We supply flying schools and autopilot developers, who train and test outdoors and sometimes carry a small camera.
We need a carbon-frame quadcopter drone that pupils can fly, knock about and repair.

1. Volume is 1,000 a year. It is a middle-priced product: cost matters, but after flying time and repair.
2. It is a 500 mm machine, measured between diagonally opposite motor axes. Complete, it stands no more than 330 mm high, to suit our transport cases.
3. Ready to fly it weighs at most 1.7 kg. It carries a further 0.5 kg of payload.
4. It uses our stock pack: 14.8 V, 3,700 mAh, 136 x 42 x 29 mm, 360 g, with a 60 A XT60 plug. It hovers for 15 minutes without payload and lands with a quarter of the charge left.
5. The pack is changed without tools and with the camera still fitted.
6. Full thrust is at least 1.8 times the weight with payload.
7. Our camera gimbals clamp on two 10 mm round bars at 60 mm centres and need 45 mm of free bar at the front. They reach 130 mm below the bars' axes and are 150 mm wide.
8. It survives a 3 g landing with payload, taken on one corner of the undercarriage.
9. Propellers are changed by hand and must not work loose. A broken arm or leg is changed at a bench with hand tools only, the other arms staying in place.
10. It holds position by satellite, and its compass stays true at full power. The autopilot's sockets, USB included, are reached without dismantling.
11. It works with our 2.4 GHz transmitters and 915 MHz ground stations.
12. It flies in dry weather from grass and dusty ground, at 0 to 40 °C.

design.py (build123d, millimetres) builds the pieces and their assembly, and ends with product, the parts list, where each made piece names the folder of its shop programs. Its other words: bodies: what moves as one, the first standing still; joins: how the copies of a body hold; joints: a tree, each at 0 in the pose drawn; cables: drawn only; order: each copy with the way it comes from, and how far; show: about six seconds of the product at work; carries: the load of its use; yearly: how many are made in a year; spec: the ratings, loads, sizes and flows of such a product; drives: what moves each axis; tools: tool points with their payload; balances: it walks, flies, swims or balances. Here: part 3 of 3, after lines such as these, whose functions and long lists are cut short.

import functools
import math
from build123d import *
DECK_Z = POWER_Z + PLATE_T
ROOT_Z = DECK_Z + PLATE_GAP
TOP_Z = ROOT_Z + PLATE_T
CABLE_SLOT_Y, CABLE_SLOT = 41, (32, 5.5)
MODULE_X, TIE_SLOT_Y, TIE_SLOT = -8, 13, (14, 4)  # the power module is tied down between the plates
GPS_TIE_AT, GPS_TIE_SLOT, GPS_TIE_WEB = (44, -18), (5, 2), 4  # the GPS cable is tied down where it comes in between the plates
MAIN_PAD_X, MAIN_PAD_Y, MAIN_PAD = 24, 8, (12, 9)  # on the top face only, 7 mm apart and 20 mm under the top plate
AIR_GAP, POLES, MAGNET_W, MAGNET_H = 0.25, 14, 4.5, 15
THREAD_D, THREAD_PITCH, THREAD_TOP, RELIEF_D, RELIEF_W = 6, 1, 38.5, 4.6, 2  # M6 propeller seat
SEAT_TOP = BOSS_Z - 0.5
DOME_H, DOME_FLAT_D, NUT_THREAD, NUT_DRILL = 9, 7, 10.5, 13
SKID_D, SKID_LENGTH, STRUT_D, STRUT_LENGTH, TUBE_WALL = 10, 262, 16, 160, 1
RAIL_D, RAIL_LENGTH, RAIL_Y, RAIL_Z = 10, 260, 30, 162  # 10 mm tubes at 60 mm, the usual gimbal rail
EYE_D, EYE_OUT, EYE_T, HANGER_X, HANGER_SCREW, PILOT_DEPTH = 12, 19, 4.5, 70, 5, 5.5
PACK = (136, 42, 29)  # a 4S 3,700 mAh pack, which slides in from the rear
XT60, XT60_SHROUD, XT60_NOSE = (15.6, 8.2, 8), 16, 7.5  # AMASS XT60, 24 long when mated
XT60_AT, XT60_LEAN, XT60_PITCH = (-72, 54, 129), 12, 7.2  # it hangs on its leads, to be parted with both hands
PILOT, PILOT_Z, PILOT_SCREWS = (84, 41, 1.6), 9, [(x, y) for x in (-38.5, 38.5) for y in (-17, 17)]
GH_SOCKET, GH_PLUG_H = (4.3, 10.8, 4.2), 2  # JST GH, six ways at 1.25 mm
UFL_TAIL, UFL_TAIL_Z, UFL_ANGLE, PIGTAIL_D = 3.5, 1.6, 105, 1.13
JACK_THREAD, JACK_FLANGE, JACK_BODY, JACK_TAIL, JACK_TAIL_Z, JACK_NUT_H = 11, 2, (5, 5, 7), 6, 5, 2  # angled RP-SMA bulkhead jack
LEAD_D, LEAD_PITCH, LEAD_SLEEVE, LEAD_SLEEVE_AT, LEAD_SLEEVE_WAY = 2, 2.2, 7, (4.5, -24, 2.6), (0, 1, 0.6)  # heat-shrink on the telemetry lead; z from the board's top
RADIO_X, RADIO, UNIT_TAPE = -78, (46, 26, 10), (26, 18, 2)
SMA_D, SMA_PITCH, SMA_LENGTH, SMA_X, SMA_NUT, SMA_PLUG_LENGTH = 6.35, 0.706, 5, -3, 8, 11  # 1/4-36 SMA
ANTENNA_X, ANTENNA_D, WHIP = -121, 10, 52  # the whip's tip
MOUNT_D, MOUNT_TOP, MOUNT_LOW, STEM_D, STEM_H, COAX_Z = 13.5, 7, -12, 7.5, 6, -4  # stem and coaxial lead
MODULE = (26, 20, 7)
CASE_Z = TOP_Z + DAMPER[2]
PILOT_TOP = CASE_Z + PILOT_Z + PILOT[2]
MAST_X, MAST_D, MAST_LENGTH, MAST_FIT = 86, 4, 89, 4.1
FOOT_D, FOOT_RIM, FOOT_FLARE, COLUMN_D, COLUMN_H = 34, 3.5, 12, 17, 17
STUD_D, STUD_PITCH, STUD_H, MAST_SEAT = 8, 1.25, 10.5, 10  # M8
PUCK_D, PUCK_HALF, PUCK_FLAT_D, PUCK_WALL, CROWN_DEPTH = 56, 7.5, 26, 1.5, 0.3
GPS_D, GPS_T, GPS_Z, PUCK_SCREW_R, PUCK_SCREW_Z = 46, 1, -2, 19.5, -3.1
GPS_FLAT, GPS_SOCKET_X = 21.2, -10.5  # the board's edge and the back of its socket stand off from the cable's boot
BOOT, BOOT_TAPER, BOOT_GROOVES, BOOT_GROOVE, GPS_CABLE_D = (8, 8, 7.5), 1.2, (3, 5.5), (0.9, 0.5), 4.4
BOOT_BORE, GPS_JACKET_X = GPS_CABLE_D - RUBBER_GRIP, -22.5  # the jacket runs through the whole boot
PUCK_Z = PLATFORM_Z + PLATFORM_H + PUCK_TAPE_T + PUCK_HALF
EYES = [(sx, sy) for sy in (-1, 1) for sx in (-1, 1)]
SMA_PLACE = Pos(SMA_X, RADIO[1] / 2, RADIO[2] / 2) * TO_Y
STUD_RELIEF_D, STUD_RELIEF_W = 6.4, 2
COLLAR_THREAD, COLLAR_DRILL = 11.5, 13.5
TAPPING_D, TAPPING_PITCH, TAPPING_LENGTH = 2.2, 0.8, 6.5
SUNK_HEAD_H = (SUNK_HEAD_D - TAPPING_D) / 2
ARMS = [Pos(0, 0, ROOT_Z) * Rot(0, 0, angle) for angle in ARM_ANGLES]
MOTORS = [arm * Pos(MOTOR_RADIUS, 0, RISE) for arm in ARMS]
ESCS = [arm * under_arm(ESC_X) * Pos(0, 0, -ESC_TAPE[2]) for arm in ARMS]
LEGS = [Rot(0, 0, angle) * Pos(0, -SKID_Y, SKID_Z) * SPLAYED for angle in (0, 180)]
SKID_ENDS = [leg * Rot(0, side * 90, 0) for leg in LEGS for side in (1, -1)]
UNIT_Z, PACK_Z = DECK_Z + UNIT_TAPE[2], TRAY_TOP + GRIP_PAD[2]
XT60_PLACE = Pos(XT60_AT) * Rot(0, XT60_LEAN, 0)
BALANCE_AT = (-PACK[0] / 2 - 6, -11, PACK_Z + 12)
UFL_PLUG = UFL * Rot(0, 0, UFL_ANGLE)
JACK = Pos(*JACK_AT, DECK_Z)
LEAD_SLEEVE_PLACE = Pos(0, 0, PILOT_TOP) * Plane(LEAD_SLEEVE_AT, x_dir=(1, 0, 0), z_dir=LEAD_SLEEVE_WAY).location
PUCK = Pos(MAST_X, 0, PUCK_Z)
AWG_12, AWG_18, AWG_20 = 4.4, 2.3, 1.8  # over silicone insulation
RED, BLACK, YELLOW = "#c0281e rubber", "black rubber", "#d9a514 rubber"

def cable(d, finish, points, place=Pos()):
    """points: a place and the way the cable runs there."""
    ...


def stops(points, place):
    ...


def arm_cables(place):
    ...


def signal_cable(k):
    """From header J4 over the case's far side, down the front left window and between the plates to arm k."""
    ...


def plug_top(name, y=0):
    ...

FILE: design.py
def body_cables():
    module_rear, module_front, module_z, pack_rear = MODULE_X - MODULE[0] / 2, MODULE_X + MODULE[0] / 2, UNIT_Z + MODULE[2] / 2, -PACK[0] / 2
    leads = []
    for side, finish in ((1, RED), (-1, BLACK)):
        # The pack's leads loop to the XT60; the module's come from it over the plate's edge and between the radio and the rear left arm
        pin, s = side * XT60_PITCH / 2, side * 2.4
        plug, socket = (stops([((pin, 0, z), (0, 0, -1))], XT60_PLACE)[0] for z in (-XT60[2], XT60_SHROUD))
        leads.append(cable(AWG_12, finish, [plug, ((-83 + pin, 35 + s, 101 + s), (-0.4, -1, 0)), ((-91 + pin, 14 + s, 124), (0, -0.15, 1)), ((pack_rear, 11 + s, PACK_Z + 7), (1, 0, 0))]))
        leads.append(cable(AWG_12, finish, [((module_rear, 2 * s, module_z), (-1, 0.15, 0)), ((-39 + s / 2, 8.5 + 1.5 * s, module_z), (-1, 0.6, 0)), ((-57 + s / 2, 20 + s, module_z), (-1, 0.75, 0)),
                                            ((-74 + s, 41 + s / 2, module_z - 1.5), (-0.15, 1, -0.35)), ((-69 + pin, 56, 162), (0.15, 0, -1)), socket]))
        leads.append(cable(AWG_12, finish, [((module_front, 2 * s, module_z), (1, 0, 0)), ((MAIN_PAD_X, side * MAIN_PAD_Y, DECK_Z + AWG_12 / 2), (1, 0, 0))]))
        # The module's six-way lead, as two bundles: up through the rear left window
        y = side * LEAD_PITCH / 2
        leads.append(cable(LEAD_D, finish, [((module_rear + 4 - y, MODULE[1] / 2, module_z + 1), (0, 1, 0)), ((-25 - y, 22 - y, DECK_Z + 10), (-1, 0.9, 0.5)),
                                            ((-35 - y, 32 - y, ROOT_Z), (-0.3, 0.2, 1)), ((-48 - 2 * y, 27, TOP_Z + 16), (-0.4, -0.6, 1)),
                                            ((-46 - y, 16, PILOT_TOP + 11 + y), (0.6, -1, 0.15)), (plug_top("power", 1 - 2 * y), (0.45, -0.5, -1))]))
        # Telemetry, likewise: from the radio's front, up through the near slot and over the board
        sleeved = stops([((-y, 0, end * LEAD_SLEEVE / 2), (0, 0, 1)) for end in (-1, 1)], LEAD_SLEEVE_PLACE)
        leads.append(cable(LEAD_D, finish, [((RADIO_X + RADIO[0] / 2, y - 8, UNIT_Z + 5), (1, 0, 0)), ((-30 + y, y - 20, DECK_Z + 8), (0.7, -1, 0)), ((-12, y - 50, DECK_Z + 9), (1, -0.4, 0)), ((8 - y, -44, DECK_Z + 14), (0.4, 0.6, 1)),
                                            ((9 - y, -CABLE_SLOT_Y, TOP_Z), (0.1, 0.2, 1)), *sleeved, ((2 - y, -4, PILOT_TOP + 9.5), (-0.2, 1, 0)), (plug_top("radio", -2 * y), (-0.5, 0.7, -0.8))]))
    leads.append(cable(3, RED, [((pack_rear, BALANCE_AT[1], PACK_Z + 22), (-1, 0, -0.6)), (BALANCE_AT, (0, 0, -1))]))
    # The antenna's coaxial lead runs behind the left rail
    leads.append(cable(1.8, BLACK, [((RADIO_X + SMA_X - 3, RADIO[1] / 2 + SMA_PLUG_LENGTH - 2.5, UNIT_Z + RADIO[2] / 2), (-1, 0, 0)), ((-94, 33, DECK_Z), (-0.1, 0.7, -1)), ((-104, 39, RAIL_Z - 3), (-1, 0.2, -0.45)), ((ANTENNA_X + 6, 41, RAIL_Z - 9), (-0.6, -0.1, -1)),
                                    ((ANTENNA_X + 2, RAIL_Y + ANTENNA_D / 2, RAIL_Z + MOUNT_LOW + COAX_Z), (-0.4, -1, -0.4))]))
    # The control antenna's lead goes over the case's far side and down the far slot, slack for the damping pads
    leads.append(cable(PIGTAIL_D, BLACK, [*stops([((UFL_TAIL, 0, UFL_TAIL_Z), (1, 0, 0))], UFL_PLUG), ((17, 26, PILOT_TOP + 1.5), (-0.4, 1, -0.2)), ((11, 38, TOP_Z + 9), (-0.3, 0.5, -1)),
                                          ((9, CABLE_SLOT_Y, ROOT_Z), (-0.1, 0.1, -1)), ((9.5, 44, DECK_Z + 11), (0.3, 0.35, -1)), *stops([((-JACK_TAIL, 0, JACK_TAIL_Z), (1, 0, 0))], JACK)]))
    # The GPS cable's jacket ends behind the boot, and its wires fan out to the plug; the tie takes the loop's pull off the autopilot's end
    for y, finish in ((-1, BLACK), (0, YELLOW), (1, RED)):  # ground at pin 6, signals between, 5 V at pin 1
        leads.append(cable(1.2, finish, [((GPS_JACKET_X, 1.3 * y, 0.3), (1, 0, 0)), ((GPS_SOCKET_X - GH_SOCKET[2] - GH_PLUG_H, 2.5 * y, GPS_Z + GPS_T + GH_SOCKET[0] / 2), (1, 0, 0))], PUCK))
    leads.append(cable(GPS_CABLE_D, BLACK, [
        ((MAST_X + GPS_JACKET_X, 0, PUCK_Z), (-1, 0, 0)), ((MAST_X - PUCK_D / 2 - BOOT[0], 0, PUCK_Z), (-1, 0, 0)), ((36, -12, 279), (0, -0.85, -0.53)), ((43, -26, 261), (0.6, -0.2, -0.8)), ((62, -25, 244), (0.75, 0.05, -0.65)), ((74, -22, 221), (0.05, 0.1, -1)),
        ((66, -19, 197), (-0.6, 0.05, -1)), ((*GPS_TIE_AT, DECK_Z + GPS_CABLE_D / 2), (-1, 0, 0)), ((24, -25, 180), (-1, -0.7, 0.1)), ((7, -38, 185), (-0.8, -0.4, 0.55)), ((-1, -CABLE_SLOT_Y, TOP_Z - 1), (-0.3, 0.1, 1)),
        ((-10, -25, PILOT_TOP + 4), (-0.35, 1, 0.8)), ((-14, -7, PILOT_TOP + 11), (-0.05, 1, 0)), (plug_top("gps"), (0, 1, -1))]))
    return leads


# ================= Product =================
def copies(name, first, last=None):
    return [f"{name}-{n}" for n in range(first, (last or first) + 1)]


def share(name, each, k):
    """The copies of a piece that belong to the k-th arm, leg or eye."""
    return copies(name, k * each + 1, (k + 1) * each)


def magnets(k, poles="NS"):
    """Those of the k-th bell that have one of these poles on their inner face."""
    return [magnet for pole in poles for magnet in share(f"Magnet {pole}", POLES // 2, k)]


def made(folder, material, finish, **more):
    return {"folder": folder, "material": material, "finish": finish, **more}


def unit(name, material, finish, grams, **more):
    return {"bought": name, "material": material, "finish": finish, "grams": grams, **more}


def thread(male, d, pitch, start, end):
    return {"male": male, "d": d, "pitch": pitch, "from": list(start), "to": list(end)}


# Drag tightens each propeller: right-hand threads on the anticlockwise rotors, left-hand on the clockwise ones
ROTORS = ["front right rotor", "rear right rotor", "rear left rotor", "front left rotor"]
SHAFTS, DOMES = ([f"{name} {hand}-{n}" for n in (1, 2) for hand in ("RH", "LH")] for name in ("Shaft", "Dome nut"))
PROPELLERS = [f"Propeller {hand}-{n}" for n in (1, 2) for hand in ("CCW", "CW")]
SHAFT_THREAD = [thread(True, THREAD_D, THREAD_PITCH, (0, 0, SEAT_TOP + RELIEF_W), (0, 0, THREAD_TOP))]
DOME_THREAD = [thread(False, THREAD_D, THREAD_PITCH, (0, 0, 0), (0, 0, NUT_THREAD))]
CARBON = "phenolic laminate"
CARBON_STOCK = "carbon fibre"
NYLON, ALUMINIUM, STRONG_ALUMINIUM = "PA6-GF30", "aluminium 6061-T6", "aluminium 7075-T6"
FRAME_BLACK, CARBON_BLACK, DARK_ANODISED = "#2b2c2f plastic", "#222326 plastic", "#1c1d20 anodised"
WOUND_STATOR = "wound stator of brushless motor 2216, 12 teeth, 900 rpm/V, 14.8 V 18 A"
STEEL = {"finish": "stainless steel"}
X, Y, Z, MINUS_X, MINUS_Z = [1, 0, 0], [0, 1, 0], [0, 0, 1], [-1, 0, 0], [0, 0, -1]


def direction(place, way):
    return stops([((0, 0, 0), way)], place)[0][1]


def put(names, way, travel=30, **more):
    return {"put": [names] if isinstance(names, str) else names, "from": way, "travel": travel, **more}


def arm_steps(k):
    n, (lower, upper), down = k + 1, zip(share("Bearing outer ring", 2, k), share("Bearing inner ring", 2, k)), direction(ESCS[k], MINUS_Z)
    bell = [{"put": [SHAFTS[k]]}, put(f"Bell cap-{n}", Z), put(f"Flux ring-{n}", MINUS_Z), put(magnets(k, "N"), MINUS_Z), put(magnets(k, "S"), MINUS_Z)]
    # The base is screwed to the nest by its four M3 holes. A tubular anvil reaches up its open tube and backs the upper inner ring as the shaft goes in
    # The lower bearing follows under a flat punch on both its rings, with the ram still on the shaft's end, so that no force goes through balls
    motor = [{"put": [f"Motor base-{n}"]}, put(list(upper), Z), put([f"Stator-{n}", f"Winding-{n}"], Z), {"group": f"bell {n}", "steps": bell}, put(f"@bell {n}", Z, 40),
             put(list(lower), MINUS_Z), put(f"Shim-{n}", MINUS_Z), put(f"Shaft clip-{n}", direction(MOTORS[k], (-1, 0, 0)))]
    esc = [{"put": [f"ESC board-{n}"]}, put(share("ESC transistor", 6, k), down), put(f"ESC capacitor-{n}", down), put(f"Thermal pad-{n}", down), put(f"Heat spreader-{n}", down),
           put(f"ESC sleeve-{n}", direction(ESCS[k], X), 65), put(f"ESC tape-{n}", direction(ESCS[k], Z))]
    # The rod is moulded in, not pushed in
    return [{"put": [f"Arm rod-{n}"]}, put(f"Arm-{n}", Z), put(share("Arm insert", 3, k), Z), put(copies("Arm insert", 13 + 2 * k, 14 + 2 * k), MINUS_Z),
            {"group": f"motor {n}", "steps": motor}, put(f"@motor {n}", Z), put(share("Motor washer", 4, k), MINUS_Z), put(share("Motor screw", 4, k), MINUS_Z),
            {"group": f"controller {n}", "steps": esc}, put(f"@controller {n}", down), put(share("Bullet connector", 3, k), down),
            {"put": [f"Lead tie-{n}", f"ESC tie-{n}"], "in_place": "tied"}]


def leg_steps(k):
    n, up, out = k + 1, direction(LEGS[k], Z), direction(LEGS[k], (0, -1, 0))
    ends = [(2 * k + 1 + e, direction(SKID_ENDS[2 * k + e], Z)) for e in (0, 1)]
    return [{"put": [f"Tee-{n}"]}, put(f"Skid-{n}", X, SKID_LENGTH), *(put(f"Skid sleeve-{e}", way, 120) for e, way in ends), *(put(f"Skid cap-{e}", way) for e, way in ends),
            put(f"Strut-{n}", up), put(f"Tapping screw-{9 + 2 * k}", [-v for v in out]), put(share("Clamp screw", 2, k), out), put(share("Nut", 2, k), [-v for v in out])]


# Screws in inserts, motor screws, set screws and the mast collar take medium threadlocker, which is not listed
joins = [
    *([f"Arm rod-{k + 1}", f"Arm-{k + 1}", "overmould"] for k in range(4)),
    *([insert, f"Arm-{k + 1}", "press"] for k in range(4) for insert in share("Arm insert", 3, k) + copies("Arm insert", 13 + 2 * k, 14 + 2 * k)),  # knurled and heat-set
    *([ring, f"Motor base-{k + 1}", "press"] for k in range(4) for ring in share("Bearing outer ring", 2, k)),  # a light press with retaining compound
    *([ring, SHAFTS[k], "press"] for k in range(4) for ring in share("Bearing inner ring", 2, k)),  # a push fit to a light press, between step and clip; a bell that is drawn off gets new bearings
    *([magnet, f"Flux ring-{k + 1}", "glue"] for k in range(4) for magnet in magnets(k)),
    *([f"{a}-{n}", f"{b}-{n}", how] for n in range(1, 5) for a, b, how in (
        ("Stator", "Motor base", "glue"), ("Thermal pad", "Heat spreader", "glue"), ("ESC capacitor", "ESC board", "solder"),
        ("ESC sleeve", "ESC tape", "glue"), ("ESC tape", "Arm", "glue"), ("Lead tie", "Arm", "tie"), ("ESC tie", "Arm", "tie"))),
    *([f"ESC board-{n}", f"ESC sleeve-{n}", "glue"] for n in range(1, 5)),  # shrunk on
    *([part, f"{on}-{k + 1}", how] for k in range(4) for part in share("ESC transistor", 6, k) for on, how in (("ESC board", "solder"), ("Thermal pad", "glue"))),
    *([f"Bell cap-{k + 1}", SHAFTS[k], "press"] for k in range(4)),
    *([f"Flux ring-{n}", f"Bell cap-{n}", "press"] for n in range(1, 5)),  # with retaining compound
    *([DOMES[k], PROPELLERS[k], "overmould"] for k in range(4)),
    *([insert, f"Leg socket-{k + 1}", "press"] for k in range(2) for insert in share("Socket insert", 4, k)),  # knurled and heat-set
    *([f"{a}-{n}", f"{b}-{n}", how] for n in (1, 2) for a, b, how in (("Strut", "Leg socket", "clamp"), ("Strut", "Tee", "clamp"), ("Skid", "Tee", "glue"))),
    *([end, f"Skid-{k + 1}", "press"] for k in range(2) for end in share("Skid sleeve", 2, k) + share("Skid cap", 2, k)),
    *([f"Grommet-{k + 1}", f"Rail-{k % 4 // 2 + 1}", "press"] for k in range(8)),
    *([pad, "Tray-1", "glue"] for pad in copies("Grip pad", 1, 2)),
    ["Strap-1", "Battery-1", "tie"], ["Strap-1", "Tray-1", "tie"],  # the strap closes by hook and loop
    *([tape, "Power plate-1", "glue"] for tape in copies("Unit tape", 1, 3)),
    ["Unit tape-1", "Power module-1", "glue"], ["Module tie-1", "Power module-1", "tie"], ["Module tie-1", "Power plate-1", "tie"], ["XT60 plug-1", "XT60 socket-1", "press"],
    ["Unit tape-2", "Telemetry radio-1", "glue"], ["Unit tape-3", "Telemetry radio-1", "glue"], ["Antenna mount-1", "Rail-2", "glue"], ["Antenna-1", "Antenna mount-1", "press"],
    *([pad, face, "glue"] for pad in copies("Damping pad", 1, 4) for face in ("Top plate-1", "Autopilot case-1")),
    *([part, "Autopilot board-1", "solder"] for part in [*copies("GH socket", 1, 3), "Motor header-1", "Receiver-1", "UFL socket-1"]),
    ["UFL plug-1", "UFL socket-1", "press"],  # it snaps on, and a drop of silicone secures it
    ["GPS tie-1", "Power plate-1", "tie"],
    *([f"GH plug-{n}", f"GH socket-{n}", "press"] for n in (1, 2, 3)),  # they latch
    ["GPS socket-1", "GPS board-1", "solder"], ["GH plug-4", "GPS socket-1", "press"],
    *([plug, "Motor header-1", "press"] for plug in copies("Signal plug", 1, 4)),
    ["Puck tape-1", "Mast platform-1", "glue"], ["Puck tape-1", "Puck bottom-1", "glue"]]

# For a repair, the rails slide out of their grommets to free the four lower plate screws over them, and the leg sockets' screws take a short L-key
# The seven north magnets go into every second slot of the comb and the seven south ones between them; a pole finder checks each bell
# Each bell is balanced with putty to G6.3 (0.3 g mm) before it goes into its bearings, and each propeller by scraping its heavier blade
# The legs' clamp screws take 0.1 N m, which the ears bear
order = [
    {"put": ["Power plate-1"]},
    *(step for k in range(2) for step in (
        {"group": f"socket {k + 1}", "steps": [{"put": [f"Leg socket-{k + 1}"]}, put(share("Socket insert", 4, k), Z)]}, put(f"@socket {k + 1}", MINUS_Z), put(share("Socket screw", 4, k), Z),
        {"group": f"leg {k + 1}", "steps": leg_steps(k)}, put(f"@leg {k + 1}", direction(LEGS[k], MINUS_Z)),
        put(f"Tapping screw-{10 + 2 * k}", direction(LEGS[k], X)), put(f"Clamp screw-{5 + k}", direction(LEGS[k], X)), put(f"Nut-{5 + k}", direction(LEGS[k], (-1, 0, 0))))),
    put("Antenna jack-1", Z), put("Jack nut-1", MINUS_Z), put("Mast foot-1", Z), put(copies("Nut", 7, 10), Z), put(copies("Foot screw", 1, 4), MINUS_Z),
    *(step for k in range(4) for step in ({"group": f"arm {k + 1}", "steps": arm_steps(k)}, put(f"@arm {k + 1}", Z), put(copies("Plate screw", 13 + 2 * k, 14 + 2 * k), MINUS_Z),
                                              put(copies("Bullet connector", 13 + 2 * k, 14 + 2 * k), MINUS_Z))),
    put(copies("Unit tape", 1, 3), Z), put("Power module-1", Z), {"put": ["Module tie-1"], "in_place": "tied"},
    {"group": "rails", "steps": [
        {"put": ["Tray-1"]}, put(copies("Grip pad", 1, 2), Z), put(copies("Carrier", 1, 4), Z), put(copies("Tray screw", 1, 8), MINUS_Z),
        put(copies("Grommet", 5, 8), X, 15), put(copies("Rail", 1, 2), X, RAIL_LENGTH),
        *(step for k, (sx, _) in enumerate(EYES) for step in (
            {"group": f"hanger {k + 1}", "steps": [{"put": [f"Hanger-{k + 1}"]}, put(f"Grommet-{k + 1}", X, 15)]}, put(f"@hanger {k + 1}", [sx, 0, 0], 75)))]},
    put("@rails", MINUS_Z, 200), put(copies("Tapping screw", 1, 8), Z),
    put("Telemetry radio-1", Z), put("SMA plug-1", Y, 8), put("Antenna mount-1", MINUS_X), put("Antenna-1", MINUS_Z), put("Control antenna-1", MINUS_Z, 60), put("XT60 socket-1", MINUS_Z),
    put("Top plate-1", Z), put(copies("Plate screw", 1, 12), Z), put(copies("Damping pad", 1, 4), Z),
    {"group": "autopilot", "steps": [
        {"put": ["Autopilot case-1"]},
        {"group": "autopilot board", "steps": [{"put": ["Autopilot board-1"]}, put([*copies("GH socket", 1, 3), "Motor header-1", "Receiver-1", "UFL socket-1"], Z)]},
        # The USB socket goes into its window first, then the far edge is swung down
        {"put": ["@autopilot board"], "turn": {"at": [0, -PILOT[1] / 2, CASE_Z + PILOT_Z], "axis": X, "angle": 10}, "path": [[0, 1, 0.3], [0, 0, 30]]},
        put(copies("Tapping screw", 13, 16), Z)]},
    put("@autopilot", Z), put("UFL plug-1", Z), {"put": ["Lead sleeve-1"], "in_place": "threaded"}, put(copies("GH plug", 1, 3), Z), *(put(plug, Z) for plug in copies("Signal plug", 1, 4)),
    put("Mast collar-1", Z), put("Mast rod-1", Z), put("Set screw-1", Y), put("Mast platform-1", Z), put("Set screw-2", Y), put("Puck tape-1", Z),
    {"group": "puck", "steps": [
        {"put": ["Puck bottom-1"]}, {"group": "GPS board", "steps": [{"put": ["GPS board-1"]}, put("GPS socket-1", Z), put("GH plug-4", MINUS_X)]}, put("@GPS board", Z),
        put("Cable boot-1", Z), put("Puck top-1", Z), put(copies("Tapping screw", 17, 19), MINUS_Z)]}, put("@puck", Z), {"put": ["GPS tie-1"], "in_place": "tied"},
    # Each propeller comes from its mould with the nut in it, and is spun on before the pack is plugged in
    *(step for k in range(4) for step in ({"group": f"propeller {k + 1}", "steps": [{"put": [DOMES[k]]}, put(PROPELLERS[k], MINUS_Z)]}, put(f"@propeller {k + 1}", Z))),
    # The pack goes in from the rear, so that a gimbal stays on the rails' front ends
    put("Battery-1", MINUS_X, 210), put("Balance plug-1", MINUS_X), {"put": ["Strap-1"], "in_place": "threaded"}, put("XT60 plug-1", direction(XT60_PLACE, MINUS_Z), 15)]


def spin(turns):
    return {"move": {name: 360 * turns * (-1) ** k for k, name in enumerate(ROTORS)}}


product = {
    "name": "500 mm carbon-frame quadcopter",
    "yearly": 1000,
    "pieces": {
        "Power plate": made("power_plate", "FR4", "#17181a plastic"),
        "Top plate": made("top_plate", CARBON, CARBON_BLACK),
        "Arm": made("arm", NYLON, FRAME_BLACK),
        "Arm rod": unit("pultruded carbon fibre rod 4 x 144", CARBON_STOCK, CARBON_BLACK, 2.8),
        "Motor base": made("motor_base", ALUMINIUM, "aluminium"),
        "Bell cap": made("bell_cap", STRONG_ALUMINIUM, "aluminium"),
        "Flux ring": made("flux_ring", "mild steel S235", "zinc steel"),
        "Shaft RH": made("shaft_rh", "stainless steel 420", "stainless steel", threads=SHAFT_THREAD),
        "Shaft LH": made("shaft_lh", "stainless steel 420", "stainless steel", threads=SHAFT_THREAD),
        "Propeller CCW": made("propeller_ccw", NYLON, "#b4b7bc plastic"),
        "Propeller CW": made("propeller_cw", NYLON, "#b4b7bc plastic"),
        "Dome nut RH": made("dome_nut_rh", ALUMINIUM, DARK_ANODISED, threads=DOME_THREAD),
        "Dome nut LH": made("dome_nut_lh", ALUMINIUM, DARK_ANODISED, threads=DOME_THREAD),
        "ESC board": made("esc_board", "FR4", "#1d3f7a plastic"),
        "ESC tape": made("esc_tape", "foam", "black foam"),
        "Thermal pad": made("thermal_pad", "rubber", "#8f9aa6 rubber"),  # self-adhesive, ceramic-filled soft acrylic rubber of 3 W/m K; a fifth's squeeze takes about 10 N
        "Heat spreader": made("heat_spreader", "aluminium 5052-H32", "aluminium"),
        "Antenna mount": made("antenna_mount", NYLON, FRAME_BLACK),
        "Leg socket": made("leg_socket", NYLON, FRAME_BLACK),
        "Strut": made("strut", CARBON, CARBON_BLACK),
        "Tee": made("tee", NYLON, FRAME_BLACK),
        "Skid": unit("roll-wrapped carbon fibre tube 10 x 8 x 262", CARBON_STOCK, CARBON_BLACK, 11.5),
        "Skid sleeve": made("skid_sleeve", "foam", "#232325 foam", inside="#b3202a foam"),
        "Skid cap": made("skid_cap", "TPE", "#55575b plastic"),
        "Rail": unit("roll-wrapped carbon fibre tube 10 x 8 x 260", CARBON_STOCK, CARBON_BLACK, 11.4),
        "Hanger": made("hanger", NYLON, FRAME_BLACK),
        "Carrier": made("carrier", NYLON, FRAME_BLACK),
        "Tray": made("tray", CARBON, CARBON_BLACK),
        "Grip pad": made("grip_pad", "rubber", "black rubber"),
        "Unit tape": made("unit_tape", "foam", "black foam"),
        "Damping pad": made("damping_pad", "foam", "black foam"),
        "Autopilot case": made("autopilot_case", "ABS", "#1b1c1f plastic"),
        "Autopilot board": made("autopilot_board", "FR4", "#2a2c31 plastic"),
        "Mast foot": made("mast_foot", ALUMINIUM, DARK_ANODISED, threads=[thread(True, STUD_D, STUD_PITCH, (0, 0, COLUMN_H + STUD_RELIEF_W), (0, 0, COLUMN_H + STUD_H))]),
        "Mast collar": made("mast_collar", ALUMINIUM, DARK_ANODISED, threads=[thread(False, STUD_D, STUD_PITCH, (0, 0, 0), (0, 0, COLLAR_THREAD))]),
        "Mast rod": unit("pultruded carbon fibre rod 4 x 89", CARBON_STOCK, CARBON_BLACK, 1.7),
        "Mast platform": made("mast_platform", ALUMINIUM, DARK_ANODISED),
        "Puck tape": made("puck_tape", "foam", "black foam"),
        "Puck bottom": made("puck_bottom", "ASA", "#34363b plastic"),
        "Puck top": made("puck_top", "ASA", "#34363b plastic"),
        "GPS board": made("gps_board", "FR4", "green plastic"),
        "Stator": unit(WOUND_STATOR, "electrical steel", "#3f5a48 paint", 18.5),
        "Winding": unit(WOUND_STATOR, "copper", "copper", 10),
        "Magnet N": unit("arc magnet N45SH 15 x 4.5 x 2.2, north pole on the inner face, marked on one end", "neodymium", "nickel", 1.1),
        "Magnet S": unit("arc magnet N45SH 15 x 4.5 x 2.2, south pole on the inner face", "neodymium", "nickel", 1.1),
        "Bearing outer ring": {"bought": "BEARING 684"},
        "Bearing inner ring": {"bought": "BEARING 684"},
        "Shim": unit("shim washer 4.1 x 5.6 x 0.5", "brass", "brass", 0.05),
        "Shaft clip": {"bought": "DIN6799 3.2"},
        "ESC sleeve": unit("heat-shrink tube 19 mm", "polyolefin", "#141416 plastic", 0.8, flexible=True),
        "ESC capacitor": unit("low-ESR electrolytic capacitor 330 uF 25 V, 8 x 11.5", "aluminium", "#1b1c1f plastic", 1),
        "ESC transistor": unit("MOSFET CSD18502Q5B 40 V 2.3 milliohm", "epoxy", "#141416 plastic", 0.1),
        "Bullet connector": unit("3.5 mm bullet connector pair 40 A in heat-shrink sleeve", "brass", "#d9a514 plastic", 1.2),
        "Lead tie": unit("cable tie 3 x 100", "PA6", "#141416 plastic", 0.3, flexible=True),
        "ESC tie": unit("cable tie 3 x 100, round the speed controller", "PA6", "#141416 plastic", 0.3, flexible=True),
        "Module tie": unit("cable tie 3 x 100, round the power module", "PA6", "#141416 plastic", 0.3, flexible=True),
        "GPS tie": unit("cable tie 3 x 100, round the GPS cable", "PA6", "#141416 plastic", 0.2, flexible=True),
        "Lead sleeve": unit("heat-shrink tube 5 mm", "polyolefin", "#141416 plastic", 0.05, flexible=True),
        "Grommet": unit("rubber grommet 10 x 12, groove 4.5", "rubber", "black rubber", 0.9),
        "Battery": unit("LiPo battery pack 4S 14.8 V 3700 mAh 45C with balance lead", "pouch cells", "#121214 plastic", 360),
        "Balance plug": unit("JST XH plug XHP-5 of the balance lead", "PA6", "#eee8d5 plastic", 0.5),
        "Strap": unit("hook-and-loop battery strap 20 x 300", "fabric", "#141416 fabric", 5),
        "Power module": unit("power module 14.8 V 90 A with current sensor and 5.2 V 3 A converter", "FR4", "#141416 plastic", 16),
        "XT60 socket": unit("XT60 socket connector 60 A", "PA6", "#e3b021 plastic", 3.5),
        "XT60 plug": unit("XT60 plug connector 60 A", "PA6", "#e3b021 plastic", 3.5),
        "Telemetry radio": unit("telemetry radio 915 MHz 100 mW 5 V", "aluminium", "#3a3d44 paint", 16,
                                threads=[thread(True, SMA_D, SMA_PITCH, SMA_PLACE.position, (SMA_PLACE * Pos(0, 0, SMA_LENGTH)).position)]),
        "SMA plug": unit("angled SMA plug connector", "brass", "nickel", 3, threads=[thread(False, SMA_D, SMA_PITCH, (0, 0, 0), (0, 0, SMA_LENGTH + 0.5))]),
        "Antenna": unit("whip antenna 915 MHz with coaxial lead", "TPE", "#1b1c1f plastic", 6),
        "Receiver": unit("control receiver module 2.4 GHz 5 V with 50 ohm antenna pin", "ABS", "#2f3136 plastic", 4),
        "UFL socket": unit("coaxial socket connector U.FL-R-SMT-1", "brass", "brass", 0.02),
        "UFL plug": unit("U.FL plug connector on 1.13 mm coaxial lead", "brass", "brass", 0.05),
        "Antenna jack": unit("angled RP-SMA bulkhead jack connector on 1.13 mm coaxial lead", "brass", "brass", 4, threads=[thread(True, SMA_D, SMA_PITCH, (0, 0, 0), (0, 0, -JACK_THREAD))]),
        "Jack nut": unit("SMA panel nut 1/4-36 with toothed washer", "brass", "brass", 0.4, threads=[thread(False, SMA_D, SMA_PITCH, (0, 0, 0), (0, 0, JACK_NUT_H))]),
        "Control antenna": unit("sleeve dipole antenna 2.4 GHz 2 dBi, 108 long, with RP-SMA plug", "TPE", "#1b1c1f plastic", 7,
                                threads=[thread(False, SMA_D, SMA_PITCH, (0, 0, 0), (0, 0, -SMA_LENGTH - 0.5))]),
        "GH socket": unit("JST GH socket connector BM06B-GHS", "PA6", "#eee8d5 plastic", 0.3),
        "GPS socket": unit("JST GH socket connector SM06B-GHS", "PA6", "#eee8d5 plastic", 0.3),
        "GH plug": unit("JST GH plug connector GHR-06V", "PA6", "#eee8d5 plastic", 0.2),
        "Motor header": unit("pin header connector 2 x 4, 2.54 mm", "PA6", "#141416 plastic", 0.6),
        "Signal plug": unit("two-way plug connector, 2.54 mm", "PA6", "#141416 plastic", 0.2),
        "Cable boot": unit("strain relief grommet, bore 3.8 for 4.4 mm cable", "rubber", "black rubber", 0.4),
        "Arm insert": {"bought": "INSERT M2.5x4"},
        "Socket insert": {"bought": "INSERT M3x4"},
        "Plate screw": {"bought": "ISO7380 M2.5x6", **STEEL},
        "Foot screw": {"bought": "ISO7380 M2.5x8", **STEEL},
        "Clamp screw": {"bought": "ISO4762 M2.5x12", **STEEL},
        "Motor screw": {"bought": "ISO4762 M3x8", **STEEL},
        "Socket screw": {"bought": "ISO7380 M3x6", **STEEL},
        "Tapping screw": {"bought": "TAPPING 2.2x6.5", **STEEL},
        "Tray screw": unit("countersunk tapping screw ISO 7050 ST2.2 x 6.5", "stainless steel", "stainless steel", 0.2,
                           threads=[thread(True, TAPPING_D, -TAPPING_PITCH, (0, 0, -SUNK_HEAD_H), (0, 0, -TAPPING_LENGTH))]),
        "Set screw": {"bought": "ISO4026 M3x3", **STEEL},
        "Motor washer": {"bought": "ISO7089 M3", **STEEL},
        "Nut": {"bought": "ISO10511 M2.5", **STEEL}},
    "bodies": {"frame": ["Power plate-1"], **{
        name: [SHAFTS[k], DOMES[k], PROPELLERS[k], *(f"{piece}-{k + 1}" for piece in ("Bell cap", "Flux ring", "Shim", "Shaft clip")), *magnets(k), *share("Bearing inner ring", 2, k)]
        for k, name in enumerate(ROTORS)}},
    "joins": joins,
    "joints": [{"name": name, "type": "hinge", "on": "frame", "moves": name, "at": list(motor.position), "axis": Z} for name, motor in zip(ROTORS, MOTORS)],
    # 900 rpm/V gives 0.0106 N m/A: 0.1 N m at 9.5 A, 0.19 N m at 18 A. Hover takes 5,700 rpm and 0.055 N m; 9,800 rpm gives 10.6 N at 0.16 N m
    "drives": [{"joint": name, "by": [f"Stator-{k + 1}", f"Flux ring-{k + 1}"], "rated": 0.1, "peak": 0.19, "speed": 58800, "brake": False} for k, name in enumerate(ROTORS)],
    "tools": [{"on": "Rail-1", "at": [(HANGER_X + RAIL_LENGTH / 2) / 2, -RAIL_Y, RAIL_Z], "payload_kg": 0.5}],  # a gimbal hangs on both rails
    "balances": True,
    "cables": [*(lead for place in ARMS for lead in arm_cables(place)), *(signal_cable(k) for k in range(4)), *body_cables()],
    "order": order,
    "show": [{**spin(1), "seconds": 1.5}, {**spin(5), "seconds": 1.5, "steady": True}, {**spin(17), "seconds": 3, "steady": True}],
    "carries": [{"on": ["Rail-1", "Rail-2"], "newtons": 5}],
    "spec": {"grams": 1500, "volts": 14.8, "run_hours": 0.25,
             "loads": [{"on": "Motor base-1", "newtons": 12, "way": Z}]}}  # full thrust, alike on each arm
